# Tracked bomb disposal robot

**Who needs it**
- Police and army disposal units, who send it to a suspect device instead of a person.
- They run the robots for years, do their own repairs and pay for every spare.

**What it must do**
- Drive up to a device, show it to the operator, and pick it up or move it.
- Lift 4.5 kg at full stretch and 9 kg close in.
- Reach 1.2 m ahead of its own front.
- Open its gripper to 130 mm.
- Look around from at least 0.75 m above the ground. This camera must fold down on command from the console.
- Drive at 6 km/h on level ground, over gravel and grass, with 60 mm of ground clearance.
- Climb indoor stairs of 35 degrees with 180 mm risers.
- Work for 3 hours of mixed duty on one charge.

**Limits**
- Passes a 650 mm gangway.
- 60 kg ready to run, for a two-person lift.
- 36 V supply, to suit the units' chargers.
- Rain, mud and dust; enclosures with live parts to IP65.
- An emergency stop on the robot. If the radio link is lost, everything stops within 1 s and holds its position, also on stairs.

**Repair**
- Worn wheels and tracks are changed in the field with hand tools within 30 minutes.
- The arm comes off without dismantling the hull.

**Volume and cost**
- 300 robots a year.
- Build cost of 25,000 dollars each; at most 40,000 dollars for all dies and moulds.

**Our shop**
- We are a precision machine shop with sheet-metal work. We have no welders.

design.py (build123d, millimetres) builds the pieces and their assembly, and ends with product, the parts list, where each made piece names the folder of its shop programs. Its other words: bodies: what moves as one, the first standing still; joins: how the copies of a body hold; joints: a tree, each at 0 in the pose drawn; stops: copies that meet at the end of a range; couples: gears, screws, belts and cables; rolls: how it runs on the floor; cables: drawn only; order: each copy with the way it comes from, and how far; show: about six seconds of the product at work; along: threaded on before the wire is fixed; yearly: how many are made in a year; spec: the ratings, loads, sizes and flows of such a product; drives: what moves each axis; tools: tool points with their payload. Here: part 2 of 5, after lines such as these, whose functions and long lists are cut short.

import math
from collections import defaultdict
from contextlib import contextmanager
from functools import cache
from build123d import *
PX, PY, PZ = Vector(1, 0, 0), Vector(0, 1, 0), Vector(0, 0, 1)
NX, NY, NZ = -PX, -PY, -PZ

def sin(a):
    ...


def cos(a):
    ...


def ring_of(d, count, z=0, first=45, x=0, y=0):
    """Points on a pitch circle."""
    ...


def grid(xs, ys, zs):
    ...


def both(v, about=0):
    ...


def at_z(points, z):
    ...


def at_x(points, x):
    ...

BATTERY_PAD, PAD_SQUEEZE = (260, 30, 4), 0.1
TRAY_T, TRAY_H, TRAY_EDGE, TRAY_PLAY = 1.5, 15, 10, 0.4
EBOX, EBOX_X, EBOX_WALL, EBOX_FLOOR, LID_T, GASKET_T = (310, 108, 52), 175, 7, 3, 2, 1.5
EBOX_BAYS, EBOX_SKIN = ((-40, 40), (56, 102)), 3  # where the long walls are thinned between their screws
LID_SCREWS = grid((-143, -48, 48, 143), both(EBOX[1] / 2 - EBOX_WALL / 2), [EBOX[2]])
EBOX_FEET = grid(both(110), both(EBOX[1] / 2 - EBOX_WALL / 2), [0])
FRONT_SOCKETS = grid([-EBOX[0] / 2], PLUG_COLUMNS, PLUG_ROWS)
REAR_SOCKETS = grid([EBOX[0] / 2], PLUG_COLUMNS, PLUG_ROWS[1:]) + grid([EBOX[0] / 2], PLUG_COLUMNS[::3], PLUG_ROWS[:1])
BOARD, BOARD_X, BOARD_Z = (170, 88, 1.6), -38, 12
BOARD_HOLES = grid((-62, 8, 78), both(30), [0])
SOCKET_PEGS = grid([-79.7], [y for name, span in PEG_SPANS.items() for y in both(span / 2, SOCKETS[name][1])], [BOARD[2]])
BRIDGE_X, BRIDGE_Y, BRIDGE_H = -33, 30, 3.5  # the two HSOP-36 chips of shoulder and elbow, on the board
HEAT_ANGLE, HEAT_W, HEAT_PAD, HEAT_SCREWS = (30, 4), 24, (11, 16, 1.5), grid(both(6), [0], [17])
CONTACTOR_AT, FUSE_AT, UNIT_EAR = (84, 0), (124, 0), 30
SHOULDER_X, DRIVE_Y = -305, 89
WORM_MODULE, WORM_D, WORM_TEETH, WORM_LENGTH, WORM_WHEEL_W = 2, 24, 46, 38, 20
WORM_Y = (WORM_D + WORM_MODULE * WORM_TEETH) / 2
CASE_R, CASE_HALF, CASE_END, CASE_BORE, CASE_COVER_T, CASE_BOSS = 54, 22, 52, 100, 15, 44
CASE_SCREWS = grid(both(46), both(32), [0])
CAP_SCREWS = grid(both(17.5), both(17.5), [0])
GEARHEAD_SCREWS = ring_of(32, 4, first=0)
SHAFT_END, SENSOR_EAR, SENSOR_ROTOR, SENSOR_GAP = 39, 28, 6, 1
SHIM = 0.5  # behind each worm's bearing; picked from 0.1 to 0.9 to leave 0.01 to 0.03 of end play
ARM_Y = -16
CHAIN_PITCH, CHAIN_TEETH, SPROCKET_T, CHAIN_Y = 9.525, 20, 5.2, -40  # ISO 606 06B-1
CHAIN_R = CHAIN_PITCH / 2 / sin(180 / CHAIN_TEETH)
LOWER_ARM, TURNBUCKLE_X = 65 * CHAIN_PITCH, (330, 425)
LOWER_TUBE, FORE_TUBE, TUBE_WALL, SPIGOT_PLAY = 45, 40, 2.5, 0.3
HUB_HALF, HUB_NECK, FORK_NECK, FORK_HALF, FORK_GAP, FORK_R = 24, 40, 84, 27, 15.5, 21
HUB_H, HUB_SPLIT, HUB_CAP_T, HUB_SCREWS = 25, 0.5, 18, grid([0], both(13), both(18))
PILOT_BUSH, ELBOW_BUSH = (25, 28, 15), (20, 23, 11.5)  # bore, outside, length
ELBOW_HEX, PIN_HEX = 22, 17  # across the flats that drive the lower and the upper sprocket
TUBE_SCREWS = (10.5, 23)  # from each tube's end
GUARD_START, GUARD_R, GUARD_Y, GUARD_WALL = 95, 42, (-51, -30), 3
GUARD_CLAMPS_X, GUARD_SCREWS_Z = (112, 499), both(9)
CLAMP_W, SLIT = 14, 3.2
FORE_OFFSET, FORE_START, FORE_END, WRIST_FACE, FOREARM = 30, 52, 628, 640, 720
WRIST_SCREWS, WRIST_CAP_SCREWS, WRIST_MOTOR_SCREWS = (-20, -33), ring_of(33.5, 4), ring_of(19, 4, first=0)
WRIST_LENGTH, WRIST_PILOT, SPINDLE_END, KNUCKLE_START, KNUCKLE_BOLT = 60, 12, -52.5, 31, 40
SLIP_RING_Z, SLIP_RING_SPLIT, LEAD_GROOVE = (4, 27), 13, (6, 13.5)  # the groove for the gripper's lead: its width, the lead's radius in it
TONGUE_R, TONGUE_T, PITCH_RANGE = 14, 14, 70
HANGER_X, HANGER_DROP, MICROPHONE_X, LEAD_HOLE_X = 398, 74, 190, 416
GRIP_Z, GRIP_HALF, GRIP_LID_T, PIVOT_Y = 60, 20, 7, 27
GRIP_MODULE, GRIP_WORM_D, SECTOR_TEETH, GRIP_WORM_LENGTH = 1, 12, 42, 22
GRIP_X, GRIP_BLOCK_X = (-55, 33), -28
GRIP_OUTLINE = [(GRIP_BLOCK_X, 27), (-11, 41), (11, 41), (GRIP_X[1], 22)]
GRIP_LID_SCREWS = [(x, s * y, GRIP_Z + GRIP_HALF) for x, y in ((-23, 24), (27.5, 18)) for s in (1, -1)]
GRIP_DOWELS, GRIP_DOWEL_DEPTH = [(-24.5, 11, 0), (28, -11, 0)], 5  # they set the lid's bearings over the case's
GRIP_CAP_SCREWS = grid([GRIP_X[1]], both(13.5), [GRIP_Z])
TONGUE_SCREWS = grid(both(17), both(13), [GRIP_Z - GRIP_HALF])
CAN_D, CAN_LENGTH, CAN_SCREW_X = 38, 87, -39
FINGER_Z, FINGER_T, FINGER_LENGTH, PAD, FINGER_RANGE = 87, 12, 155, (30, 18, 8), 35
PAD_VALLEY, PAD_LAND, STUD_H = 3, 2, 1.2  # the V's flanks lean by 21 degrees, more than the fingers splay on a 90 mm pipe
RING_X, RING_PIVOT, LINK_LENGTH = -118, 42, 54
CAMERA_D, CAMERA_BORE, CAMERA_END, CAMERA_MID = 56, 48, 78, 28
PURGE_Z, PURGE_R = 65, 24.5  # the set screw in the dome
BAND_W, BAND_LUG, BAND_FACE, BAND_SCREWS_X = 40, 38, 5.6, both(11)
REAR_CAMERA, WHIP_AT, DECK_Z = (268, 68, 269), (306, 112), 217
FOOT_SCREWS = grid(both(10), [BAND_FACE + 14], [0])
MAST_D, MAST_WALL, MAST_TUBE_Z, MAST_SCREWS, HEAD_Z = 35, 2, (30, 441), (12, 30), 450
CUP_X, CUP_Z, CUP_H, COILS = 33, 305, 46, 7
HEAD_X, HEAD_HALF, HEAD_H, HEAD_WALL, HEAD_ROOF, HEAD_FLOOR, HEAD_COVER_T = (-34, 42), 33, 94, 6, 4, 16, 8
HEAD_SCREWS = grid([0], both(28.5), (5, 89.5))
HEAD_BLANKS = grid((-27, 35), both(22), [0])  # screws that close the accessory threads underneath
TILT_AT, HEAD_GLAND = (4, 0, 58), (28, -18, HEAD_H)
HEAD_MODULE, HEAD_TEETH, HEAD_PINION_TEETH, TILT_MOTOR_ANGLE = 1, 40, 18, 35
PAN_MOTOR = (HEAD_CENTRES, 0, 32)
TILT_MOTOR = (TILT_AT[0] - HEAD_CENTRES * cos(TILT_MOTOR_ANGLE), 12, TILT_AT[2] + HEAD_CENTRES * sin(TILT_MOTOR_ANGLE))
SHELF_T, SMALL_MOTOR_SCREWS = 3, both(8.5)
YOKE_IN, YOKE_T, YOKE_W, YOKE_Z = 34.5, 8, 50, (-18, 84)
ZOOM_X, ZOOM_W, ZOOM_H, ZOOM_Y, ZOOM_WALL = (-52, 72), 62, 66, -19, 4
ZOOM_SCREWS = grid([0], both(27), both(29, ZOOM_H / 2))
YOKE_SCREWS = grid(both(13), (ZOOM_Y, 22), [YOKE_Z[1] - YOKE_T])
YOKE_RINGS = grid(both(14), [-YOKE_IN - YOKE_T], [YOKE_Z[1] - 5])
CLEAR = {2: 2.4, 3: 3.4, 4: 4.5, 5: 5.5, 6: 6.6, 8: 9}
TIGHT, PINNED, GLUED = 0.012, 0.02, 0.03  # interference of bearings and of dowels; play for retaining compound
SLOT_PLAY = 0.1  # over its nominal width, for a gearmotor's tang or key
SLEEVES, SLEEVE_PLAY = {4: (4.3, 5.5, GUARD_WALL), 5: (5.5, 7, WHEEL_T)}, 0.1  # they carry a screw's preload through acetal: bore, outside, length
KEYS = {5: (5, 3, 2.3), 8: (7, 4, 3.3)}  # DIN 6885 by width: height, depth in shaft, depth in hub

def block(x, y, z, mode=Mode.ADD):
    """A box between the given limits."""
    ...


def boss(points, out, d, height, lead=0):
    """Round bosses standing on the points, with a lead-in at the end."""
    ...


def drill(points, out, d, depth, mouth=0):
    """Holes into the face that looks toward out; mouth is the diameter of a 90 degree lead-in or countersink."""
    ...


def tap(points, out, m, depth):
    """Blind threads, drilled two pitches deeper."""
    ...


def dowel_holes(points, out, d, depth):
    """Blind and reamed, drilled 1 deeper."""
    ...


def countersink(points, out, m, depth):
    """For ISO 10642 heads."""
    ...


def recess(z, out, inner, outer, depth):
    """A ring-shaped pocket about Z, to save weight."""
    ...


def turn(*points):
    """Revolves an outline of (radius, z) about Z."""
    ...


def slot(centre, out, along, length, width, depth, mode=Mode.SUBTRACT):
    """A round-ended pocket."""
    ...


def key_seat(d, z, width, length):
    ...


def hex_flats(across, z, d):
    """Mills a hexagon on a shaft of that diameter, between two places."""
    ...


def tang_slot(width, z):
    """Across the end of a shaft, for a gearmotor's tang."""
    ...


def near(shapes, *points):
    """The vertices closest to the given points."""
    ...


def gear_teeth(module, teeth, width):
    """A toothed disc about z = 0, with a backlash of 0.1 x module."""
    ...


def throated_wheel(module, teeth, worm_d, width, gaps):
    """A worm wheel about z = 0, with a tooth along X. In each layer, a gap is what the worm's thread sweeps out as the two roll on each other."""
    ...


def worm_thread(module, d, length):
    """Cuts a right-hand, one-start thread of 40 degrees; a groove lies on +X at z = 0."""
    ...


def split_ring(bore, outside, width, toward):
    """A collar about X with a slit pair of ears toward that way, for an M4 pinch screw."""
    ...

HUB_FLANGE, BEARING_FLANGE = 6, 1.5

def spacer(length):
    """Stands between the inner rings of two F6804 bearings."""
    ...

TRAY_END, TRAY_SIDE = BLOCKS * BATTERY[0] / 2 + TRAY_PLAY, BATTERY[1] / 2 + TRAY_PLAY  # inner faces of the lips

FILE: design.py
@cache
def make_battery_tray():
    """Its three lips keep a battery's blocks together and against the wall's pad"""
    t, relief = TRAY_T, TRAY_T + 2
    with BuildPart() as part:
        with BuildSketch(Plane.XZ.offset(-TRAY_EDGE)) as ends:
            Rectangle(2 * (TRAY_END + t), TRAY_H, align=(Align.CENTER, Align.MIN))
            with Locations((0, t)):
                Rectangle(2 * TRAY_END, TRAY_H, align=(Align.CENTER, Align.MIN), mode=Mode.SUBTRACT)
            fillet(near(ends.vertices(), *[(x, 0) for x in both(TRAY_END + t)]), 2 * t)
            fillet(near(ends.vertices(), *[(x, t) for x in both(TRAY_END)]), t)
        extrude(amount=TRAY_SIDE - relief - TRAY_EDGE, dir=PY)
        with BuildSketch(Plane.YZ) as side:
            Polygon((TRAY_EDGE, 0), (TRAY_SIDE + t, 0), (TRAY_SIDE + t, TRAY_H), (TRAY_SIDE, TRAY_H), (TRAY_SIDE, t), (TRAY_EDGE, t), align=None)
            fillet(near(side.vertices(), (TRAY_SIDE + t, 0)), 2 * t)
            fillet(near(side.vertices(), (TRAY_SIDE, t)), t)
        extrude(amount=TRAY_END - relief, both=True)
    return part.part


@cache
def make_battery_pad():
    with BuildPart() as part:
        with BuildSketch():
            RectangleRounded(*BATTERY_PAD[:2], 8)
        extrude(amount=BATTERY_PAD[2])
    return part.part


BOARD_BOSSES = [(BOARD_X + x, y, BOARD_Z) for x, y, _ in BOARD_HOLES]
UNIT_BOSSES = [(x, y + e, BOARD_Z) for x, y in (CONTACTOR_AT, FUSE_AT) for e in both(UNIT_EAR)]


@cache
def make_electronics_box():
    length, width, height = EBOX
    with BuildPart() as part:
        with BuildSketch():
            RectangleRounded(length, width, 5)
        extrude(amount=height)
        with BuildSketch(Plane.XY.offset(EBOX_FLOOR)):
            RectangleRounded(length - 2 * EBOX_WALL, width - 2 * EBOX_WALL, 6.5)
            for a, b in EBOX_BAYS:
                with Locations(((a + b) / 2, 0)):
                    RectangleRounded(b - a, width - 2 * EBOX_SKIN, 10)
        extrude(amount=height, mode=Mode.SUBTRACT)
        boss(at_z(BOARD_BOSSES + UNIT_BOSSES, EBOX_FLOOR), PZ, 7, BOARD_Z - EBOX_FLOOR)
        tap(BOARD_BOSSES + UNIT_BOSSES, PZ, 3, 8)
        tap(LID_SCREWS, PZ, 3, 7)
        tap(EBOX_FEET, NZ, 4, 8.5)
        drill(FRONT_SOCKETS, NX, 16, EBOX_WALL + 3)
        drill(REAR_SOCKETS, PX, 16, EBOX_WALL + 3)
        for out in (PY, NY):
            countersink([(BOARD_X + BRIDGE_X + x, out.Y * width / 2, HEAT_Z + z) for x, _, z in HEAT_SCREWS], out, 4, EBOX_WALL)
    return part.part


BRIDGE_TOP = BOARD_Z + BOARD[2] + BRIDGE_H
HEAT_Z = BRIDGE_TOP + 0.8 * HEAT_PAD[2]


@cache
def make_heat_bracket():
    """Leads a bridge chip's 3 W from its top slug into the box's wall, at y = 0"""
    leg, t = HEAT_ANGLE
    with BuildPart() as part:
        block(both(HEAT_W / 2), (0, leg), (0, t))
        block(both(HEAT_W / 2), (0, t), (0, leg))
        drill(HEAT_SCREWS, NY, 4, t)
    return part.part


@cache
def make_box_gasket():
    with BuildPart() as part:
        with BuildSketch():
            RectangleRounded(EBOX[0] + 3, EBOX[1] + 3, 6)
            RectangleRounded(EBOX[0] - 20, EBOX[1] - 20, 6, mode=Mode.SUBTRACT)
        extrude(amount=GASKET_T)
        drill(at_z(LID_SCREWS, GASKET_T), PZ, CLEAR[3], GASKET_T)
    return part.part


@cache
def make_box_lid():
    with BuildPart() as part:
        with BuildSketch():
            RectangleRounded(EBOX[0] + 3, EBOX[1] + 3, 6)
        extrude(amount=LID_T)
        drill(at_z(LID_SCREWS, LID_T), PZ, CLEAR[3], LID_T)
    return part.part


@cache
def make_power_board():
    with BuildPart() as part:
        with BuildSketch():
            Rectangle(*BOARD[:2])
        extrude(amount=BOARD[2])
        drill(at_z(BOARD_HOLES, BOARD[2]), PZ, 3.2, BOARD[2])
        drill(SOCKET_PEGS, PZ, 3, BOARD[2])
    return part.part


# ================================================================ shoulder and elbow drives
def round_worm(points, x):
    """Points of an end cap, on the worm's axis at that end of the case."""
    return [(x, WORM_Y + a, b) for a, b, _ in points]


CASE_LUG, COVER_BLANK_R = 6, 63


def case_outline():
    """A ring round the wheel, with a corner for each screw."""
    top = CASE_SCREWS[-1][1] + CASE_LUG
    with BuildSketch() as outline:
        Circle(CASE_R)
        RectangleRounded(2 * CASE_END, 2 * top, CASE_LUG)
        fillet([v for v in outline.vertices() if abs(math.hypot(v.X, v.Y) - CASE_R) < 0.01 and abs(v.Y) > 1], 10)
    add(outline.sketch)


@cache
def make_worm_case():
    with BuildPart() as part:
        with BuildSketch():
            case_outline()
            with Locations((0, CASE_SCREWS[-1][1])):
                Rectangle(2 * CASE_END, WORM_Y + CASE_HALF - CASE_SCREWS[-1][1], align=(Align.CENTER, Align.MIN))
        extrude(amount=CASE_HALF, both=True)
        drill([(0, 0, CASE_HALF)], PZ, CASE_BORE, 2 * CASE_HALF)
        drill([(CASE_END, WORM_Y, 0)], PX, 32 - TIGHT, 2 * CASE_END, mouth=33)
        for out in (PZ, NZ):
            tap(at_z(CASE_SCREWS, out.Z * CASE_HALF), out, 6, 16)
        for out in (PX, NX):
            tap(round_worm(CAP_SCREWS, out.X * CASE_END), out, 4, 8.5)
    return part.part


@cache
def make_case_cover():
    """Takes a 6005 bearing and a 25 x 35 x 7 seal; z = 0 lies on the case"""
    pilot, t, nose, seat = CASE_BORE / 2 - 0.03, CASE_COVER_T, CASE_BOSS / 2 - 0.05, (47 - TIGHT) / 2
    with BuildPart() as part:
        turn((seat, -3, 0.5), (pilot, -3, 0.5), (pilot, 0), (COVER_BLANK_R, 0), (COVER_BLANK_R, t), (nose, t), (nose, t + 3, 0.5), (17.5, t + 3, 0.5), (17.5, t - 4), (17, t - 4), (17, 9), (seat, 9))
        with BuildSketch():
            case_outline()
        extrude(amount=2 * t, both=True, mode=Mode.INTERSECT)
        drill(at_z(CASE_SCREWS, t), PZ, CLEAR[6], t)
        recess(t, PZ, 55, 96, t - 1)
    return part.part


def worm_end_plate(spigot):
    """Its spigot holds the outer ring of the worm's bearing."""
    with BuildSketch() as outline:
        RectangleRounded(2 * CASE_HALF, 2 * CASE_HALF - 1, 3)
    extrude(outline.sketch, 6)
    boss([(0, 0, 0)], NZ, 31.95, spigot, 0.5)
    drill([(0, 0, -spigot)], NZ, 24, spigot)
    drill(at_z(CAP_SCREWS, 6), PZ, CLEAR[4], 6)


@cache
def make_worm_cap():
    with BuildPart() as part:
        worm_end_plate(2 - SHIM)
    return part.part


@cache
def make_motor_plate():
    with BuildPart() as part:
        worm_end_plate(2)
        drill([(0, 0, 6)], PZ, 16, 6, mouth=17)  # pilots the gearhead
        drill(at_z(GEARHEAD_SCREWS, -2), NZ, CLEAR[4], 8)
        drill(at_z(GEARHEAD_SCREWS, -2), NZ, 8.5, 5)
    return part.part


WORM_END = CASE_END - 2


def worm_shaft():
    root, tip, a = WORM_D / 2 - 1.2 * WORM_MODULE - 0.1, WORM_D / 2 + WORM_MODULE, WORM_LENGTH / 2
    half = [(tip, a - 2), (root, a), (root, WORM_END - 9), ((15 + TIGHT) / 2, WORM_END - 9), ((15 + TIGHT) / 2, WORM_END, 0.5), (0, WORM_END)]
    turn(*half, *[(r, -z, *c) for r, z, *c in half[::-1]])


@cache
def make_arm_worm():
    with BuildPart() as part:
        worm_shaft()
        worm_thread(WORM_MODULE, WORM_D, WORM_LENGTH)
        tang_slot(5, (WORM_END - 7, WORM_END))
    return part.part


WHEEL_HUB = CASE_HALF - 5


@cache
def make_worm_wheel():
    with BuildPart() as part:
        throated_wheel(WORM_MODULE, WORM_TEETH, WORM_D, WORM_WHEEL_W, range(WORM_TEETH))
        turn((0, -WHEEL_HUB), (21, -WHEEL_HUB, 0.5), (21, WHEEL_HUB, 0.5), (0, WHEEL_HUB))
        drill([(0, 0, -WHEEL_HUB)], NZ, 25, 2 * WHEEL_HUB, mouth=26)
        recess(WORM_WHEEL_W / 2, PZ, 42, 78, WORM_WHEEL_W - 5)
        drill(ring_of(60, 6, WORM_WHEEL_W / 2, 30), PZ, 14, WORM_WHEEL_W)
        block(both(12.5 + KEYS[8][2]), both(4), both(WHEEL_HUB), Mode.SUBTRACT)  # two keyways
    return part.part


@cache
def make_wheel_spacer():
    with BuildPart() as part:
        turn((12.6, 0), (15.5, 0), (15.5, 2), (12.6, 2))
    return part.part


SEAL_END, JOURNAL_D = CASE_HALF + CASE_COVER_T + 3, 24.98


def output_shaft(end):
    """z = 0 in the middle of the worm case, +Z toward the arm; two keys drive it."""
    r = (25 + TIGHT) / 2  # seats of the 6005 bearings
    turn((0, -SHAFT_END), (r, -SHAFT_END, 1), (r, WHEEL_HUB), (15.5, WHEEL_HUB), (15.5, WHEEL_HUB + 2), (r, WHEEL_HUB + 2), (r, SEAL_END),
         (JOURNAL_D / 2, SEAL_END), (JOURNAL_D / 2, end, 0.5), (0, end))
    slot((0, 0, -SHAFT_END), NZ, PX, 11, 3 + SLOT_PLAY, 6)  # for the angle sensor's blade
    for out in (PX, NX):
        slot(out * 12.5, out, PZ, 32, 8, KEYS[8][1])


# The shoulder shaft runs on into a bush in the lower sprocket, in the plane of the chain.
# So the chain's pull and the arm's thrust meet there, and neither goes round through the bearings and the hull.
HUB_AT, CHAIN_AT = DRIVE_Y + ARM_Y, DRIVE_Y - ARM_Y + CHAIN_Y  # along the shoulder shaft, and along the elbow shaft
SPROCKET_HUB = (-11, 7)
DRIVE_SPROCKET_HUB, DRIVE_SPROCKET_D, HEX_END = (-23, 9), 38, -7  # from the chain's plane
DRIVE_SET_Z = (DRIVE_SPROCKET_HUB[0] + HEX_END) / 2
SHOULDER_END = 2 * DRIVE_Y - CHAIN_AT - DRIVE_SPROCKET_HUB[1] + PILOT_BUSH[2]
ELBOW_SEAT = (CHAIN_AT + DRIVE_SPROCKET_HUB[0], CHAIN_AT + HEX_END)


@cache
def make_shoulder_shaft():
    with BuildPart() as part:
        output_shaft(SHOULDER_END)
        key_seat(25, HUB_AT, 8, 40)
    return part.part


@cache
def make_elbow_shaft():
    with BuildPart() as part:
        output_shaft(ELBOW_SEAT[1])
        hex_flats(ELBOW_HEX, ELBOW_SEAT, 25)
    return part.part


def sprocket_teeth():
    """ISO 606 06B-1, about z = 0."""
    with BuildSketch() as outline:
        Circle(CHAIN_R + 3)
        with PolarLocations(CHAIN_R, CHAIN_TEETH):
            Circle(3.2, mode=Mode.SUBTRACT)
            Polygon((0, -3.2), (5, -4.8), (5, 4.8), (0, 3.2), align=None, mode=Mode.SUBTRACT)
    extrude(outline.sketch, SPROCKET_T / 2, both=True)


@cache
def make_drive_sprocket():
    """Its hexagon sits on the elbow shaft, and its bush on the shoulder shaft"""
    (back, front), r, seat = DRIVE_SPROCKET_HUB, DRIVE_SPROCKET_D / 2, (PILOT_BUSH[1] - PINNED) / 2
    with BuildPart() as part:
        sprocket_teeth()
        turn((0, back), (r, back, 1), (r, front, 1), (0, front))
        drill([(0, 0, front)], PZ, 2 * seat, front - HEX_END, mouth=PILOT_BUSH[1] + 1)
        hexagon(ELBOW_HEX, back, HEX_END - back, Mode.SUBTRACT)
        drill([(0, r, DRIVE_SET_Z)], PY, 5, r)
    return part.part


# ================================================================ arm
LOWER_TUBE_X = (HUB_NECK, LOWER_ARM - FORK_NECK)
LOWER_SCREWS_X = [LOWER_TUBE_X[0] + a for a in TUBE_SCREWS] + [LOWER_TUBE_X[1] - a for a in TUBE_SCREWS]
LOWER_SPIGOT, FORE_SPIGOT = (d - 2 * TUBE_WALL - SPIGOT_PLAY for d in (LOWER_TUBE, FORE_TUBE))
SPIGOT_LENGTH, SPIGOT_BORE = 40, 18


def spigot_holes(places):
    """For the lower tube's screws, through to the spigot's bore."""
    drill(grid(places, [0], [LOWER_SPIGOT / 2]), PZ, 6, LOWER_SPIGOT)


@cache
def make_shoulder_hub():
    """Its cap clamps it on the shaft and its key, so the arm lifts out between the two drives"""
    with BuildPart() as part:
        with BuildSketch(Plane.XZ):
            Polygon(*mirrored([(HUB_SPLIT, HUB_H), (20, HUB_H), (HUB_NECK, LOWER_TUBE / 2)]), align=None)
        extrude(amount=HUB_HALF, both=True)
        boss([(HUB_NECK, 0, 0)], PX, LOWER_SPIGOT, SPIGOT_LENGTH, 1)
        drill([(HUB_NECK + SPIGOT_LENGTH, 0, 0)], PX, SPIGOT_BORE, SPIGOT_LENGTH + 15)
        drill([(0, HUB_HALF, 0)], PY, 25, 2 * HUB_HALF)
        block((0, 12.5 + KEYS[8][2]), both(HUB_HALF), both(4), Mode.SUBTRACT)
        tap(at_x(HUB_SCREWS, HUB_SPLIT), NX, 6, 14)
        spigot_holes(LOWER_SCREWS_X[:2])
    return part.part


@cache
def make_hub_cap():
    with BuildPart() as part:
        with BuildSketch(Plane.XZ):
            Polygon(*mirrored([(-HUB_SPLIT, HUB_H), (-HUB_CAP_T, HUB_H)]), align=None)
        extrude(amount=HUB_HALF, both=True)
        drill([(0, HUB_HALF, 0)], PY, 25, 2 * HUB_HALF)
        drill(at_x(HUB_SCREWS, -HUB_CAP_T), NX, CLEAR[6], HUB_CAP_T)
    return part.part


def tube(d, wall, start, end):
    with BuildSketch(Plane.YZ.offset(start)) as section:
        Circle(d / 2)
        Circle(d / 2 - wall, mode=Mode.SUBTRACT)
    extrude(section.sketch, end - start)


@cache
def make_lower_tube():
    with BuildPart() as part:
        tube(LOWER_TUBE, TUBE_WALL, *LOWER_TUBE_X)
        drill(grid(LOWER_SCREWS_X, [0], [LOWER_TUBE / 2]), PZ, CLEAR[6], LOWER_TUBE)
    return part.part


@cache
def make_elbow_fork():
    """Origin on the elbow pin."""
    with BuildPart() as part:
        with BuildSketch(Plane.XZ):
            Circle(FORK_R)
            Rectangle(FORK_NECK, 2 * FORK_R, align=(Align.MAX, Align.CENTER))
        extrude(amount=FORK_HALF, both=True)
        with BuildSketch(Plane.XY):
            with Locations((9 - FORK_NECK, 0)):
                RectangleRounded(120, 2 * FORK_GAP, 5.5, align=(Align.MIN, Align.CENTER))
        extrude(amount=FORK_R, both=True, mode=Mode.SUBTRACT)
        boss([(-FORK_NECK, 0, 0)], NX, LOWER_SPIGOT, SPIGOT_LENGTH, 1)
        for out in (PY, NY):
            drill([out * FORK_HALF], out, ELBOW_BUSH[1] - PINNED, FORK_HALF, mouth=ELBOW_BUSH[1] + 1)
            slot(out * FORK_HALF + NX * 48, out, PX, 52, 14, 2)
        drill([(-FORK_NECK - SPIGOT_LENGTH, 0, 0)], NX, SPIGOT_BORE, SPIGOT_LENGTH - 4)
        spigot_holes([x - LOWER_ARM for x in LOWER_SCREWS_X[2:]])
    return part.part


FORE_SCREWS_X = [FORE_START + a for a in TUBE_SCREWS]
HEAD_R = FORE_TUBE / 2


@cache
def make_elbow_head():
    """Origin on the elbow pin; the forearm passes outside it, so that the arm folds."""
    top, neck, chin = FORE_OFFSET + HEAD_R, FORE_START - 8, (HEAD_R * cos(63), -HEAD_R * sin(63))
    with BuildPart() as part:
        with BuildSketch(Plane.XZ):
            with BuildLine():
                Polyline(chin, (neck - 3, FORE_OFFSET - HEAD_R - 11), (neck, FORE_OFFSET - HEAD_R - 7), (neck, top), (HEAD_R, top))
                RadiusArc((HEAD_R, top), (-HEAD_R, top - 2 * HEAD_R), -2 * HEAD_R)
                Line((-HEAD_R, top - 2 * HEAD_R), (-HEAD_R, 0))
                ThreePointArc((-HEAD_R, 0), (0, -HEAD_R), chin)
            make_face()
        extrude(amount=FORK_GAP - 0.5, both=True)
        boss([(neck, 0, FORE_OFFSET)], PX, FORE_TUBE - 0.2, FORE_START - neck)
        boss([(FORE_START, 0, FORE_OFFSET)], PX, FORE_SPIGOT, SPIGOT_LENGTH, 1)
        drill([(0, FORK_GAP - 0.5, 0)], PY, 20, 2 * FORK_GAP, mouth=21)
        drill([(-HEAD_R, 0, 0)], NX, 8 - PINNED, 70)
        for out in (PY, NY):
            tap(grid(FORE_SCREWS_X, [out.Y * FORE_SPIGOT / 2], [FORE_OFFSET]), out, 5, 11)
    return part.part


PIN_HEAD = FORK_HALF + BEARING_FLANGE


@cache
def make_elbow_pin():
    """Z is the link's Y."""
    end = CHAIN_Y - SPROCKET_HUB[1]
    with BuildPart() as part:
        turn((0, end), (9.99, end, 0.5), (9.99, PIN_HEAD), (11.7, PIN_HEAD), (11.7, PIN_HEAD + 2, 0.5), (4, PIN_HEAD + 2, 0.5), (4, PIN_HEAD - 6), (0, PIN_HEAD - 6))
        hex_flats(PIN_HEX, (end, CHAIN_Y - SPROCKET_HUB[0]), 20)
        drill([(10, 0, 0)], PX, 8, 20)
    return part.part


GUARD_SCREWS = grid(GUARD_CLAMPS_X, [GUARD_Y[0]], GUARD_SCREWS_Z)


@cache
def make_chain_guard():
    """A tray over the chain, open toward the tube and at its foot; Z is the link's Y."""
    with BuildPart() as part:
        for r, z, mode in ((GUARD_R, GUARD_Y[0], Mode.ADD), (GUARD_R - GUARD_WALL - 0.5, GUARD_Y[0] + GUARD_WALL, Mode.SUBTRACT)):
            with BuildSketch(Plane.XY.offset(z)):
                with Locations((LOWER_ARM, 0)):
                    Circle(r)
                    Rectangle(LOWER_ARM - GUARD_START, 2 * r, align=(Align.MAX, Align.CENTER))
            extrude(amount=GUARD_Y[1] - z, mode=mode)
        drill([(x, z, y) for x, y, z in GUARD_SCREWS], NZ, SLEEVES[4][1] + SLEEVE_PLAY, GUARD_WALL)
    return part.part


GUARD_RING = LOWER_TUBE + 8


@cache
def make_guard_clamp():
    """Its post reaches the guard between the runs of the chain."""
    seat = GUARD_Y[0] + GUARD_WALL
    with BuildPart() as part:
        split_ring(LOWER_TUBE, GUARD_RING, CLAMP_W, NZ)
        with BuildSketch(Plane.YZ):
            Polygon((-5, 15), (-5, -15), (seat, -15), (seat, 15), align=None)
            Polygon((-5, GUARD_RING / 2 - 0.5), (-5, 0), (-34, 0), (-34, 15), align=None)
            Circle(LOWER_TUBE / 2, mode=Mode.SUBTRACT)
        extrude(amount=CLAMP_W / 2, both=True)
        tap(grid([0], [seat], GUARD_SCREWS_Z), NY, 4, 9)
    return part.part


FORE_SCREWS = [(x, 5) for x in FORE_SCREWS_X] + [(WRIST_FACE + z, 4) for z in WRIST_SCREWS]


@cache
def make_forearm_tube():
    with BuildPart() as part:
        tube(FORE_TUBE, TUBE_WALL, FORE_START, FORE_END)
        for x, m in FORE_SCREWS:
            drill([(x, FORE_TUBE / 2, 0)], PY, CLEAR[m], FORE_TUBE)
        drill([(LEAD_HOLE_X, FORE_TUBE / 2, 0)], PY, 9, 5)  # the wrist motor's lead
    return part.part

@cache
def make_wrist_housing():
    """Z points along the forearm, from its face; X is the link's Z."""
    collar, r, back, seat = FORE_END - WRIST_FACE, FORE_SPIGOT / 2, -WRIST_LENGTH, (26 - TIGHT) / 2
    with BuildPart() as part:
        turn((seat, 0, 0.5), (FORE_TUBE / 2, 0, 0.3), (FORE_TUBE / 2, collar), (r, collar), (r, back, 1), (WRIST_PILOT / 2, back), (WRIST_PILOT / 2, back + 4), (12.5, back + 4), (12.5, -44), (seat, -44))
        drill(at_z(WRIST_MOTOR_SCREWS, back), NZ, CLEAR[3], 4)
        tap(WRIST_CAP_SCREWS, PZ, 3, 9)
        for out in (PY, NY):
            drill(grid([0], [out.Y * r], WRIST_SCREWS), out, 4, 6)
    return part.part


@cache
def make_wrist_cap():
    with BuildPart() as part:
        turn((11, 0), (FORE_TUBE / 2, 0), (FORE_TUBE / 2, 4, 0.5), (11.5, 4, 0.3), (11.5, 1), (11, 1))
        drill(at_z(WRIST_CAP_SCREWS, 4), PZ, CLEAR[3], 4)
    return part.part


@cache
def make_wrist_spindle():
    with BuildPart() as part:
        r = (17 + TIGHT) / 2
        turn((0, SPINDLE_END), (7.5, SPINDLE_END, 0.5), (7.5, -44), (r, -44, 0.4), (r, -39), (9.8, -39), (9.8, -5), (r, -5), (r, SLIP_RING_Z[0]),
             (8, SLIP_RING_Z[0]), (8, KNUCKLE_BORE_END - 2, 1), (0, KNUCKLE_BORE_END - 2))
        drill([(0, 8, KNUCKLE_BOLT)], PY, 6.1, 16)
        tang_slot(5, (SPINDLE_END, SPINDLE_END + 7))
    return part.part


KNUCKLE_Z, KNUCKLE_R, KNUCKLE_FLAT, KNUCKLE_BORE_END = FOREARM - WRIST_FACE, 20, 15, 61


def knuckle_blank():
    with BuildSketch(Plane.XZ) as outline:
        with BuildLine():
            Polyline((KNUCKLE_R, KNUCKLE_Z), (KNUCKLE_R, KNUCKLE_START + 1), (KNUCKLE_R - 1, KNUCKLE_START), (8.52, KNUCKLE_START), (8.02, KNUCKLE_START + 0.5),
                     (8.02, KNUCKLE_BORE_END), (0, KNUCKLE_BORE_END), (0, KNUCKLE_Z + KNUCKLE_R * sin(70)), (KNUCKLE_R * cos(70), KNUCKLE_Z + KNUCKLE_R * sin(70)))
            RadiusArc((KNUCKLE_R * cos(70), KNUCKLE_Z + KNUCKLE_R * sin(70)), (KNUCKLE_R, KNUCKLE_Z), KNUCKLE_R)
        make_face()
    revolve(outline.sketch, Axis.Z)


@cache
def make_knuckle():
    """A clevis on the spindle; the floor of its slot stops the gripper's tongue both ways."""
    with BuildPart() as part:
        knuckle_blank()
        block(both(25), both(TONGUE_T / 2 + 0.03), (KNUCKLE_Z - TONGUE_R - 0.05, 110), Mode.SUBTRACT)
        width, radius = LEAD_GROOVE
        slot((KNUCKLE_R, 0, KNUCKLE_START), PX, PZ, 44, width, KNUCKLE_R - radius + width / 2)  # turns the slip ring's rotor, and lets its lead out
        drill([(0, KNUCKLE_FLAT, KNUCKLE_Z)], NY, 16, 6)
        drill([(0, KNUCKLE_R, KNUCKLE_Z)], PY, 8, 2 * KNUCKLE_R)
        drill([(0, KNUCKLE_R, KNUCKLE_Z)], PY, 8.2, KNUCKLE_R)
        drill([(0, KNUCKLE_FLAT + 2, KNUCKLE_BOLT)], NY, 12, 4)
        drill([(0, KNUCKLE_R, KNUCKLE_BOLT)], PY, 6, 2 * KNUCKLE_R)
        drill([(0, KNUCKLE_R, KNUCKLE_BOLT)], PY, 6.1, KNUCKLE_R)
    return part.part


HANGER_RING = FORE_TUBE + 7


@cache
def make_camera_hanger():
    with BuildPart() as part:
        split_ring(FORE_TUBE, HANGER_RING, CLAMP_W, NY)
        block(both(18), (BAND_FACE, BAND_FACE + 6), (-21, BAND_LUG - HANGER_DROP - 6))
        with BuildSketch(Plane.YZ) as root:
            Circle(HANGER_RING / 2)
            Polygon((BAND_FACE, 0), (BAND_FACE + 6, 0), (BAND_FACE + 6, -30), (BAND_FACE, -30), align=None)
            fillet(near(root.vertices(), (BAND_FACE, -23), (BAND_FACE + 6, -20)), 4.5)
            Circle(FORE_TUBE / 2 + 1, mode=Mode.SUBTRACT)
            Rectangle(HANGER_RING, SLIT, align=(Align.MAX, Align.CENTER), mode=Mode.SUBTRACT)
        extrude(amount=CLAMP_W / 2, both=True)
        drill(grid(BAND_SCREWS_X, [BAND_FACE], [BAND_LUG - HANGER_DROP]), NY, CLEAR[4], 6)
    return part.part


@cache
def make_harness_clamp():
    """A collar on the slip ring; the forearm's leads are tied to its ears."""
    with BuildPart() as part:
        split_ring(2 * KNUCKLE_R, HANGER_RING, CLAMP_W, NZ)
    return part.part


# ================================================================ gripper
GRIP_FLOOR, GRIP_TOP = GRIP_Z - GRIP_HALF + GRIP_LID_T, GRIP_Z + GRIP_HALF - GRIP_LID_T
TONGUE_PLATE = GRIP_Z - GRIP_HALF - 6


@cache
def make_gripper_tongue():
    """Its rear flank stops the gripper in line with the forearm, its heel at the end of the pitch range."""
    r, heel = TONGUE_R, Vector(-cos(PITCH_RANGE), -sin(PITCH_RANGE))
    toe = heel * r + Vector(sin(PITCH_RANGE), -cos(PITCH_RANGE)) * 10
    with BuildPart() as part:
        with BuildSketch(Plane.XZ) as outline:
            with BuildLine():
                Polyline(heel * r, toe, (r, -4), (r, TONGUE_PLATE), (22, TONGUE_PLATE), (0, TONGUE_PLATE + 5), (-22, TONGUE_PLATE), (-r, TONGUE_PLATE), (-r, 0))
                RadiusArc((-r, 0), heel * r, -r)
            make_face()
            fillet(near(outline.vertices(), (r, TONGUE_PLATE), (-r, TONGUE_PLATE)), 6.5)
        extrude(amount=TONGUE_T / 2, both=True)
        with BuildSketch(Plane.XY.offset(TONGUE_PLATE)):
            RectangleRounded(46, 38, 4)
        extrude(amount=6)
        drill(TONGUE_SCREWS, PZ, CLEAR[4], 6)
        drill([(0, TONGUE_T / 2, 0)], PY, 8.2, TONGUE_T)
    return part.part


def mirrored(half):
    return half + [(x, -y) for x, y in half[::-1]]


def pivot_seats(z, out, mouth=0):
    """Blind seats for the 6800 bearings of the finger pins."""
    pivots = grid([0], both(PIVOT_Y), [z])
    drill(pivots, out, 19 - TIGHT, 5, mouth)
    drill(pivots, out, 15, 5.6)


@cache
def make_gripper_case():
    low = GRIP_Z - GRIP_HALF
    with BuildPart() as part:
        with BuildSketch(Plane.XY.offset(low)):
            Polygon(*mirrored(GRIP_OUTLINE), align=None)
        extrude(amount=GRIP_TOP - low)
        block((GRIP_X[0], GRIP_BLOCK_X), both(GRIP_HALF), both(GRIP_HALF, GRIP_Z))
        with BuildSketch(Plane.XY.offset(GRIP_FLOOR)) as room:
            Polygon(*mirrored([(-21, 19), (-8, 37.5), (8, 37.5), (23, 19)]), align=None)
            fillet(room.vertices(), 4.5)
        extrude(amount=GRIP_TOP - GRIP_FLOOR, mode=Mode.SUBTRACT)
        pivot_seats(GRIP_FLOOR, PZ)
        drill([(GRIP_X[1], 0, GRIP_Z)], PX, 19 - TIGHT, GRIP_X[1] - GRIP_REAR_SEAT[0], mouth=20)  # both bearings of the worm
        drill([(GRIP_X[0], 0, GRIP_Z)], NX, 32, 21, mouth=33)  # the motor can
        drill([(GRIP_X[0], 0, GRIP_Z)], NX, 15, 30)
        drill([(CAN_SCREW_X, GRIP_HALF, GRIP_Z)], PY, CLEAR[3], 2 * GRIP_HALF)
        drill(TONGUE_SCREWS, NZ, 4, GRIP_LID_T)
        tap(at_z(GRIP_LID_SCREWS, GRIP_TOP), PZ, 3, 6.5)
        tap(GRIP_CAP_SCREWS, PX, 3, 7)
        dowel_holes(at_z(GRIP_DOWELS, GRIP_TOP), PZ, 3 - PINNED, GRIP_DOWEL_DEPTH)
    return part.part


@cache
def make_gripper_lid():
    with BuildPart() as part:
        with BuildSketch(Plane.XY.offset(GRIP_TOP)):
            Polygon(*mirrored([(GRIP_BLOCK_X + 0.2, GRIP_OUTLINE[0][1]), *GRIP_OUTLINE[1:]]), align=None)
        extrude(amount=GRIP_LID_T)
        pivot_seats(GRIP_TOP, NZ, 19.6)
        drill(grid([0], both(PIVOT_Y), [GRIP_TOP]), NZ, 11, GRIP_LID_T)
        countersink(GRIP_LID_SCREWS, PZ, 3, GRIP_LID_T)
        dowel_holes(at_z(GRIP_DOWELS, GRIP_TOP), NZ, 3 + PINNED, 3.5)
    return part.part


@cache
def make_thrust_cap():
    with BuildPart() as part:
        with BuildSketch():
            RectangleRounded(36, 23, 4)
        extrude(amount=4)
        drill([(0, 0, 0)], NZ, 15, 1)
        drill([(y, 0, 4) for _, y, _ in GRIP_CAP_SCREWS], PZ, CLEAR[3], 4)
    return part.part


GRIP_WORM_Z, GRIP_NECK, GRIP_REAR_SEAT = (-38, GRIP_X[1] - SHIM), 19, (-29, -23)
GRIP_WORM_SEATS = 7.99, 10.007  # it slides into its rear bearing, and the front one is pressed on


def gripper_worm_shaft():
    """Its rear end is thin enough to pass between the sectors' throats as the worm is screwed in."""
    root, tip, a = GRIP_WORM_D / 2 - 1.2 * GRIP_MODULE - 0.1, GRIP_WORM_D / 2 + GRIP_MODULE, GRIP_WORM_LENGTH / 2
    (back, front), rear, r = GRIP_WORM_Z, *(d / 2 for d in GRIP_WORM_SEATS)
    turn((0, back), (rear, back, 0.5), (rear, GRIP_REAR_SEAT[1]), (root, GRIP_REAR_SEAT[1]), (root, -a), (tip, -a), (tip, a), (root, a), (root, GRIP_NECK), (6.2, GRIP_NECK),
         (6.2, front - 5), (r, front - 5), (r, front, 0.5), (0, front))


@cache
def make_gripper_worm():
    with BuildPart() as part:
        gripper_worm_shaft()
        worm_thread(GRIP_MODULE, GRIP_WORM_D, GRIP_WORM_LENGTH)
        tang_slot(3, (GRIP_WORM_Z[0], GRIP_WORM_Z[0] + 5))
    return part.part


SECTOR_HALF = (GRIP_TOP - GRIP_FLOOR) / 2
SECTOR_SPAN = 4.5 * 360 / SECTOR_TEETH  # to each side of the middle tooth


def sector_blank():
    turn((0, -SECTOR_HALF), (6.3, -SECTOR_HALF), (6.3, 1 - SECTOR_HALF), (9, 1 - SECTOR_HALF), (9, SECTOR_HALF - 1), (6.3, SECTOR_HALF - 1), (6.3, SECTOR_HALF), (0, SECTOR_HALF))


@cache
def make_worm_sector():
    """Nine teeth of a 42-tooth wheel"""
    with BuildPart() as part:
        throated_wheel(GRIP_MODULE, SECTOR_TEETH, GRIP_WORM_D, 10, range(-5, 5))
        with BuildSketch():
            Circle(9.5)
            Polygon((0, 9.5), (0, -9.5), (19 * cos(SECTOR_SPAN), -19 * sin(SECTOR_SPAN)), (30 * cos(SECTOR_SPAN), -30 * sin(SECTOR_SPAN)),
                    (30 * cos(SECTOR_SPAN), 30 * sin(SECTOR_SPAN)), (19 * cos(SECTOR_SPAN), 19 * sin(SECTOR_SPAN)), align=None)
        extrude(amount=5, both=True, mode=Mode.INTERSECT)
        sector_blank()
        drill([(0, 0, -SECTOR_HALF)], NZ, 10, 2 * SECTOR_HALF, mouth=10.6)
        drill([(0, 12, 0)], PY, 4 - PINNED, 24)
    return part.part


# The sectors point at the worm when the fingers are half open. The right one meets the other side of the thread, half a pitch on.
SECTOR_BACK = {1: 2 * 360 / SECTOR_TEETH, -1: 2.5 * 360 / SECTOR_TEETH}


@cache
def make_finger_pin(side):
    """Its cross holes time the finger against the sector; z = 0 at the worm"""
    low, top = -SECTOR_HALF - 5, FINGER_Z + FINGER_T / 2 - GRIP_Z
    across = Vector(cos(SECTOR_BACK[side]), -side * sin(SECTOR_BACK[side]), 0)
    with BuildPart() as part:
        turn((0, low), (4.99, low, 0.5), (4.99, top, 0.5), (0, top))
        drill([across * 5], across, 4, 10)
        drill([(0, 5, FINGER_Z - GRIP_Z)], PY, 4.1, 10)
    return part.part


@cache
def make_finger():
    """Origin on its pin; the pad lies toward -Y. Turned over, it is the other finger."""
    inside, heel = PAD[2] - PIVOT_Y, FINGER_LENGTH - PAD[0]
    with BuildPart() as part:
        with BuildSketch():
            with BuildLine():
                RadiusArc((0, -10), (0, 10), 10)
                Polyline((0, 10), (52, 10), (FINGER_LENGTH, inside + 6), (FINGER_LENGTH, inside), (heel, inside))
                ThreePointArc((heel, inside), (82, -7), (34, -13))
                Polyline((34, -13), (24, -10), (0, -10))
            make_face()
        extrude(amount=FINGER_T / 2, both=True)
        drill([(0, 0, FINGER_T / 2)], PZ, 10, FINGER_T, mouth=10.6)
        drill([(24, 0, FINGER_T / 2), (42, -0.5, FINGER_T / 2)], PZ, 8, FINGER_T)
        drill([(64, 0.5, FINGER_T / 2)], PZ, 5, FINGER_T)
        drill([(0, 10, 0)], PY, 4, 20)
        drill([(0, 10, 0)], PY, 4.1, 10)
    return part.part


@cache
def make_finger_pad():
    """A studded V across the finger cradles round things."""
    length, width, thick = PAD
    flank = length / 2 - PAD_LAND
    with BuildPart() as part:
        with BuildSketch(Plane.XZ):
            Polygon((length / 2, 0), (length / 2, thick), (flank, thick), (0, PAD_VALLEY), (-flank, thick), (-length / 2, thick), (-length / 2, 0), align=None)
        extrude(amount=width / 2, both=True)
        for x in (3.5, 8.5):
            boss(grid(both(x), (-5.5, 0, 5.5), [0]), PZ, 3, round(PAD_VALLEY + (thick - PAD_VALLEY) * x / flank + STUD_H, 1))
    return part.part


CAN_END = -CAN_LENGTH
CAN_CAP_H = 7
CAN_PLUG, CAN_PLUG_ANGLE = (-7.5, 0, -CAN_CAP_H), 55


@cache
def make_motor_can():
    """z = 0 at the gripper case, +Z toward the fingers; the gearmotor is screwed to its web."""
    with BuildPart() as part:
        turn((13.5, CAN_END, 0.5), (CAN_D / 2, CAN_END, 0.3), (CAN_D / 2, 0), (15.98, 0), (15.98, 20, 0.5), (12.5, 20), (12.5, 12), (WRIST_PILOT / 2, 12), (WRIST_PILOT / 2, 8), (13.5, 8))
        drill(at_z(WRIST_MOTOR_SCREWS, 12), PZ, CLEAR[3], 4)
        drill([(0, 16, CAN_SCREW_X - GRIP_X[0])], PY, 3, 32)
    return part.part


@cache
def make_can_cap():
    with BuildPart() as part:
        turn((0, -CAN_CAP_H), (CAN_D / 2, -CAN_CAP_H, 4), (CAN_D / 2, 0), (13.48, 0), (13.48, 5, 0.5), (0, 5))
        drill([CAN_PLUG], NZ, 8, CAN_CAP_H + 5)
    return part.part


CAN_RING = CAN_D + 10


@cache
def make_camera_ring():
    with BuildPart() as part:
        split_ring(CAN_D, CAN_RING, CLAMP_W, NZ)
        block(both(CLAMP_W / 2), (BAND_FACE - 12, BAND_FACE), (CAN_D / 2 + 1, RING_PIVOT + 8))
        drill([(0, BAND_FACE, RING_PIVOT)], PY, 6, 12)
    return part.part


@cache
def make_camera_link():
    with BuildPart() as part:
        with BuildSketch() as outline:
            Polygon((-11, -10), (11, -10), (18, 12), (18, LINK_LENGTH + 5), (-18, LINK_LENGTH + 5), (-18, 12), align=None)
            fillet(outline.vertices(), 5)
        extrude(amount=5)
        drill([(0, 0, 5)], PZ, CLEAR[6], 5)
        drill(grid(BAND_SCREWS_X, [LINK_LENGTH], [5]), PZ, CLEAR[4], 5)
    return part.part


# ================================================================ round cameras
@cache
def make_camera_shell():
    """Its open end is z = 0."""
    r, seat = CAMERA_D / 2, CAMERA_BORE / 2
    barrel = CAMERA_END - math.sqrt(r * r - 81)
    with BuildPart() as part:
        with BuildSketch(Plane.XZ):
            with BuildLine():
                Polyline((9, CAMERA_END), (6, CAMERA_END), (6, 68), (14, 68), (14, 50), (seat, 50), (seat, 0.5), (seat + 0.5, 0), (r, 0), (r, barrel))
                RadiusArc((r, barrel), (9, CAMERA_END), -r)
            make_face()
        revolve(axis=Axis.Z)
        drill([(r, 0, PURGE_Z)], PX, 4, r)
    return part.part


@cache
def make_camera_bezel():
    seat = CAMERA_BORE / 2 - GLUED
    with BuildPart() as part:
        turn((19, -9, 1), (CAMERA_D / 2, -9, 1), (CAMERA_D / 2, 0), (seat, 0), (seat, 7, 0.5), (22, 7), (22, -6), (19, -6))
    return part.part


@cache
def make_camera_band():
    """About X, with its ears toward -Z; the mounting screws draw it shut."""
    r = CAMERA_D / 2
    with BuildPart() as part:
        with BuildSketch(Plane.YZ) as outline:
            Circle(r + 2.5)
            Polygon((BAND_FACE, 0), (-10, 0), (-10, -BAND_LUG - 6), (BAND_FACE, -BAND_LUG - 6), align=None)
            fillet(near(outline.vertices(), (BAND_FACE, -r - 2), (-10, -r - 1)), 4.5)
            Circle(r, mode=Mode.SUBTRACT)
            Rectangle(SLIT, 60, align=(Align.CENTER, Align.MAX), mode=Mode.SUBTRACT)
        extrude(amount=BAND_W / 2, both=True)
        drill(grid(BAND_SCREWS_X, [BAND_FACE], [-BAND_LUG]), PY, 4, 16)
        drill(grid(BAND_SCREWS_X, [BAND_FACE], [-BAND_LUG]), PY, CLEAR[4], BAND_FACE)
    return part.part


@cache
def make_camera_foot():
    rise = REAR_CAMERA[2] - BAND_LUG - DECK_Z
    with BuildPart() as part:
        block(both(18), (BAND_FACE, BAND_FACE + 20), (0, 3))
        block(both(18), (BAND_FACE, BAND_FACE + 3), (0, 20))
        drill(at_z(FOOT_SCREWS, 3), PZ, CLEAR[4], 3)
        drill(grid(BAND_SCREWS_X, [BAND_FACE], [rise]), NY, CLEAR[4], 3)
    return part.part


# ================================================================ mast and head
MAST_SPIGOT = MAST_D - 2 * MAST_WALL - SPIGOT_PLAY
MAST_SCREWS_Z = [MAST_TUBE_Z[0] + a for a in MAST_SCREWS] + [MAST_TUBE_Z[1] - a for a in MAST_SCREWS]
FOOT_HALF = 17
CUP_SCREW_Z, CUP_LEAD_Z = CUP_Z + CUP_H - 7, CUP_Z + 24


@cache
def make_mast_foot():
    """Clamped on the gearmotor's shaft between its flange and the clutch cap."""
    with BuildPart() as part:
        with BuildSketch(Plane.XZ) as outline:
            Circle(25)
            Rectangle(MAST_D, MAST_TUBE_Z[0], align=(Align.CENTER, Align.MIN))
            fillet(near(outline.vertices(), (17.5, 18), (-17.5, 18)), 9)
        extrude(amount=FOOT_HALF, both=True)
        boss([(0, 0, MAST_TUBE_Z[0])], PZ, MAST_SPIGOT, 40, 1)
        drill([(0, FOOT_HALF, 0)], PY, 16, 2 * FOOT_HALF, mouth=17)
        for out in (PX, NX):
            tap(grid([out.X * MAST_SPIGOT / 2], [0], MAST_SCREWS_Z[:2]), out, 4, 8)
    return part.part


@cache
def make_clutch_cap():
    with BuildPart() as part:
        turn((8.1, 0), (25, 0, 0.5), (25, 26, 3), (15, 26), (15, 38, 2), (4.5, 38), (4.5, 22), (8.1, 22))
    return part.part


@cache
def make_mast_tube():
    with BuildPart() as part:
        with BuildSketch(Plane.XY.offset(MAST_TUBE_Z[0])):
            Circle(MAST_D / 2)
            Circle(MAST_D / 2 - MAST_WALL, mode=Mode.SUBTRACT)
        extrude(amount=MAST_TUBE_Z[1] - MAST_TUBE_Z[0])
        drill(grid([MAST_D / 2], [0], (*MAST_SCREWS_Z, CUP_SCREW_Z)), PX, CLEAR[4], MAST_D)
        drill([(MAST_D / 2, 0, CUP_LEAD_Z)], PX, 9, 5)
        drill([(-MAST_D / 2, 0, CUP_SCREW_Z)], NX, 9, 5)  # lets the cup's screw in
    return part.part


@cache
def make_cable_cup():
    """Leads the coiled cable into the mast."""
    with BuildPart() as part:
        with BuildSketch(Plane.XY.offset(CUP_Z)):
            with Locations((CUP_X, 0)):
                Circle(15)
                Rectangle(CUP_X - 11, 30, align=(Align.MAX, Align.CENTER))
            Circle(MAST_D / 2, mode=Mode.SUBTRACT)
        extrude(amount=CUP_H)
        drill([(CUP_X, 0, CUP_Z)], NZ, 20, 30)
        drill([(MAST_D / 2 - 1, 0, CUP_LEAD_Z)], NX, 9, 9)
        tap([(MAST_D / 2 - 1, 0, CUP_SCREW_Z)], NX, 4, 13)
    return part.part


PAN_GEAR_Z = HEAD_FLOOR + BEARING_FLANGE
HEAD_GEAR_W, PAN_SET_Z, PINION_FLAT = 6, PAN_GEAR_Z + 11.5, 1.5
HOME_Z, PAN_SHELF_X = PAN_MOTOR[2] - SHELF_T / 2, PAN_MOTOR[0] - 11.5


@cache
def make_pan_spindle():
    """Hollow for the head's cable; z = 0 at the underside of the pan box."""
    top, r = MAST_TUBE_Z[1] - HEAD_Z, MAST_SPIGOT / 2
    with BuildPart() as part:
        turn((6, top - 40, 0.5), (r, top - 40, 1), (r, top), (MAST_D / 2 - 1, top), (MAST_D / 2 - 1, -3, 0.5), (11.7, -3), (11.7, -BEARING_FLANGE), (9.99, -BEARING_FLANGE),
             (9.99, PAN_GEAR_Z + 15.5, 0.5), (6, PAN_GEAR_Z + 15.5, 0.5))
        drill(grid([r], [0], [z - HEAD_Z for z in MAST_SCREWS_Z[2:]]), PX, 4, 2 * r)
        block((-12, -9.5), both(5), both(3, PAN_SET_Z), Mode.SUBTRACT)  # flat for the gear's set screw
    return part.part


@cache
def make_pan_spacer():
    with BuildPart() as part:
        spacer(PAN_GEAR_Z + BEARING_FLANGE - 14)
    return part.part


def head_gear(bore, hub):
    """Teeth about z = 0, a hub with an M4 set screw above them."""
    add(gear_teeth(HEAD_MODULE, HEAD_TEETH, HEAD_GEAR_W))
    turn((0, -4.5), (bore / 2 + 1.7, -4.5), (bore / 2 + 1.7, 0), (hub / 2, 0), (hub / 2, 11, 0.5), (0, 11))
    drill([(0, 0, 11)], PZ, bore, 16, mouth=bore + 0.6)
    drill([(-hub / 2, 0, 7)], NX, 4, hub / 2)


@cache
def make_pan_gear():
    with BuildPart() as part:
        head_gear(20, 30)
        drill([(15, 0, HOME_Z - PAN_GEAR_Z - 4.5)], PX, 3.1, 2.1)  # for the home switch's magnet
    return part.part


@cache
def make_tilt_gear():
    with BuildPart() as part:
        head_gear(10, 20)
    return part.part


@cache
def make_head_pinion():
    with BuildPart() as part:
        add(gear_teeth(HEAD_MODULE, HEAD_PINION_TEETH, 8))
        with BuildSketch():
            Circle((4 + GLUED) / 2)
            split(bisect_by=Plane.YZ.offset(PINION_FLAT + GLUED / 2), keep=Keep.BOTTOM)
        extrude(amount=4, both=True, mode=Mode.SUBTRACT)
    return part.part


@cache
def make_pan_box():
    with BuildPart() as part:
        with BuildSketch(Plane.YZ.offset(HEAD_X[0])):
            RectangleRounded(2 * HEAD_HALF, HEAD_H, 2, align=(Align.CENTER, Align.MIN))
            with Locations((0, HEAD_FLOOR)):
                RectangleRounded(2 * (HEAD_HALF - HEAD_WALL), HEAD_H - HEAD_FLOOR - HEAD_ROOF, 5.5, align=(Align.CENTER, Align.MIN), mode=Mode.SUBTRACT)
        extrude(amount=HEAD_X[1] - HEAD_X[0])
        drill([(0, 0, 0)], NZ, 32 - TIGHT, HEAD_FLOOR + 1, mouth=33)
        for out in (PY, NY):
            drill([Vector(TILT_AT) + out * HEAD_HALF], out, 19 - TIGHT, HEAD_HALF, mouth=19.6)
        drill([HEAD_GLAND], PZ, 12, 2 * HEAD_ROOF)
        tap(HEAD_BLANKS, NZ, 3, 7.5)
        tap(at_x(HEAD_SCREWS, HEAD_X[0]), NX, 3, 8)
        tap(at_x(HEAD_SCREWS, HEAD_X[1]), PX, 3, 8)
    return part.part


def head_cover(x, out):
    with BuildSketch(Plane.YZ.offset(x)) as outline:
        RectangleRounded(2 * HEAD_HALF, HEAD_H, 2, align=(Align.CENTER, Align.MIN))
    extrude(outline.sketch, HEAD_COVER_T, dir=out)
    drill(at_x(HEAD_SCREWS, x), -out, CLEAR[3], HEAD_COVER_T)
    drill(at_x(HEAD_SCREWS, x + out.X * HEAD_COVER_T), out, 6.5, 3)


@cache
def make_pan_cover():
    """The rear cover; its shelf carries the pan gearmotor."""
    x, _, z = PAN_MOTOR
    with BuildPart() as part:
        head_cover(HEAD_X[1], PX)
        block((PAN_SHELF_X, HEAD_X[1]), both(13), (z - SHELF_T, z))
        drill([PAN_MOTOR], PZ, 8, SHELF_T)
        drill(grid([x], SMALL_MOTOR_SCREWS, [z]), PZ, CLEAR[2], SHELF_T)
    return part.part


@cache
def make_tilt_cover():
    """The front cover; its shelf carries the tilt gearmotor."""
    x, y, z = TILT_MOTOR
    with BuildPart() as part:
        head_cover(HEAD_X[0], NX)
        block((HEAD_X[0], x + 10), (y, y + SHELF_T), both(13, z))
        drill([TILT_MOTOR], NY, 8, SHELF_T)
        drill(grid([x], [y], [z + a for a in SMALL_MOTOR_SCREWS]), NY, CLEAR[2], SHELF_T)
    return part.part


YOKE_OUT, TILT_GEAR_Y = YOKE_IN + YOKE_T, TILT_MOTOR[1] + 10
YOKE_SET_Y = both(YOKE_IN + YOKE_T / 2)


@cache
def make_tilt_shaft():
    """Z is the head's Y; the three flats for the set screws lie toward -X."""
    with BuildPart() as part:
        turn((0, -YOKE_OUT - 1), (4.99, -YOKE_OUT - 1, 0.5), (4.99, YOKE_OUT + 1, 0.5), (0, YOKE_OUT + 1))
        for y in (*YOKE_SET_Y, TILT_GEAR_Y - 7):
            block((-6, -4.4), both(5), both(3, y), Mode.SUBTRACT)
    return part.part


@cache
def make_yoke():
    """Origin on the tilt axis."""
    low, top = YOKE_Z
    with BuildPart() as part:
        with BuildSketch(Plane.YZ) as section:
            with Locations((0, low)):
                Rectangle(2 * YOKE_OUT, top - low, align=(Align.CENTER, Align.MIN))
                Rectangle(2 * YOKE_IN, top - low - YOKE_T, align=(Align.CENTER, Align.MIN), mode=Mode.SUBTRACT)
            fillet(near(section.vertices(), (YOKE_IN, top - YOKE_T), (-YOKE_IN, top - YOKE_T)), 5.5)
        extrude(amount=YOKE_W / 2, both=True)
        for out in (PY, NY):
            drill([out * YOKE_OUT], out, 10, YOKE_OUT, mouth=10.6)
            with BuildSketch(Plane.XZ.offset(-out.Y * YOKE_OUT)):
                with Locations((0, 42)):
                    RectangleRounded(YOKE_W - 14, 58, 4.5)
            extrude(amount=2.5, dir=-out, mode=Mode.SUBTRACT)
        drill(grid([YOKE_W / 2], YOKE_SET_Y, [0]), PX, 5, YOKE_W / 2)
        drill(YOKE_SCREWS, NZ, CLEAR[4], YOKE_T)
        tap(YOKE_RINGS, NY, 4, 11.5)
    return part.part


def zoom_outline(x):
    with BuildSketch(Plane.YZ.offset(x)) as outline:
        RectangleRounded(ZOOM_W, ZOOM_H, 3, align=(Align.CENTER, Align.MIN))
    return outline.sketch


ZOOM_FRONT_T, ZOOM_BACK = 6, 32


@cache
def make_zoom_housing():
    """Origin midway across its underside, over the tilt axis."""
    with BuildPart() as part:
        extrude(zoom_outline(ZOOM_X[0]), ZOOM_X[1] - ZOOM_X[0])
        with BuildSketch(Plane.YZ.offset(ZOOM_X[0])):
            with Locations((0, ZOOM_H / 2)):
                RectangleRounded(ZOOM_W - 2 * ZOOM_WALL, ZOOM_H - 2 * ZOOM_WALL, 9.5)
        extrude(amount=ZOOM_X[1] - ZOOM_X[0], mode=Mode.SUBTRACT)
        block((-5, 42), both(20), (ZOOM_H, ZOOM_H + 5))  # accessory pad
        for out in (PY, NY):
            with BuildSketch(Plane.XZ.offset(-out.Y * ZOOM_W / 2)):
                with Locations((-20, ZOOM_H / 2), (40, ZOOM_H / 2)):
                    RectangleRounded(52, 50, 5.5)
            extrude(amount=1, dir=-out, mode=Mode.SUBTRACT)
        drill([(x, 0, 0) for x, y, _ in YOKE_SCREWS if y == ZOOM_Y], NZ, CLEAR[4], ZOOM_WALL)
        tap(at_x(ZOOM_SCREWS, ZOOM_X[0]), NX, 3, 7)
        tap(at_x(ZOOM_SCREWS, ZOOM_X[1]), PX, 3, 7)
    return part.part


@cache
def make_zoom_front():
    with BuildPart() as part:
        extrude(zoom_outline(ZOOM_X[0]), -ZOOM_FRONT_T)
        drill([(ZOOM_X[0], 0, ZOOM_H / 2)], PX, 32, ZOOM_FRONT_T)
        drill([(ZOOM_X[0], 0, ZOOM_H / 2)], PX, 42, 3)  # for the window
        drill(at_x(ZOOM_SCREWS, ZOOM_X[0]), PX, CLEAR[3], ZOOM_FRONT_T)
    return part.part


ZOOM_GLANDS = grid([ZOOM_X[1] + 18], both(9.5), [3])


@cache
def make_zoom_back():
    """A cover with a hood for the plugs."""
    x = ZOOM_X[1]
    with BuildPart() as part:
        extrude(zoom_outline(x), ZOOM_FRONT_T)
        with BuildSketch(Plane.YZ.offset(x)):
            with Locations((0, ZOOM_H / 2)):
                RectangleRounded(44, ZOOM_H - 6, 3)
        extrude(amount=ZOOM_BACK)
        with BuildSketch(Plane.YZ.offset(x)):
            with Locations((0, ZOOM_H / 2 + 1.5)):
                RectangleRounded(38, ZOOM_H - 15, 3.5)
        extrude(amount=ZOOM_BACK - 3, mode=Mode.SUBTRACT)
        drill(ZOOM_GLANDS, NZ, 12, 12)
        drill(at_x(ZOOM_SCREWS, x), NX, CLEAR[3], ZOOM_FRONT_T)
    return part.part


# ================================================================ standard parts
def hexagon(across, z, height, mode=Mode.ADD):
    with BuildSketch(Plane.XY.offset(z)) as outline:
        RegularPolygon(across / 2, 6, major_radius=False)
    extrude(outline.sketch, height, mode=mode)


@cache
def make_cap_screw(m, length):
    head, key = {2: (3.8, 1.5), 3: (5.5, 2.5), 4: (7, 3), 5: (8.5, 4), 6: (10, 5), 8: (13, 6)}[m]
    with BuildPart() as part:
        turn((0, -length), (m / 2, -length, 0.1 * m), (m / 2, 0), (head / 2, 0), (head / 2, m, 0.1 * m), (0, m))
        hexagon(key, 0.45 * m, m, Mode.SUBTRACT)
    return part.part


@cache
def make_button_screw(m, length):
    head, key = {3: (5.7, 2), 4: (7.6, 2.5), 5: (9.5, 3), 6: (10.5, 4), 8: (14, 5)}[m]
    with BuildPart() as part:
        turn((0, -length), (m / 2, -length, 0.1 * m), (m / 2, 0), (head / 2, 0), (head / 2, 0.08 * m), (0.42 * head, 0.3 * m), (0.65 * key, 0.55 * m), (0, 0.55 * m))
        hexagon(key, 0.22 * m, m, Mode.SUBTRACT)
    return part.part


@cache
def make_countersunk_screw(m, length):
    with BuildPart() as part:
        turn((0, -length), (m / 2, -length, 0.1 * m), (m / 2, -0.62 * m), (1.12 * m, 0), (0, 0))
        hexagon(0.5 * m + 0.5, -0.44 * m, m, Mode.SUBTRACT)
    return part.part


@cache
def make_set_screw(m, length):
    with BuildPart() as part:
        turn((0, -length), (m / 2, -length, 0.12 * m), (m / 2, 0), (0, 0))
        hexagon(m / 2, -m / 2, m, Mode.SUBTRACT)
    return part.part


@cache
def make_lock_nut(m, across, height):
    with BuildPart() as part:
        hexagon(across, 0, height)
        turn((0, height), (0.47 * across, height), (0.4 * across, height + 0.3 * m), (0, height + 0.3 * m))
        drill([(0, 0, 0)], NZ, m, 2 * height)
    return part.part


@cache
def make_clinch_nut():
    with BuildPart() as part:
        turn((2.5, -0.9), (3.2, -0.9), (3.2, 0), (4.35, 0), (4.35, 2), (2.5, 2))
    return part.part
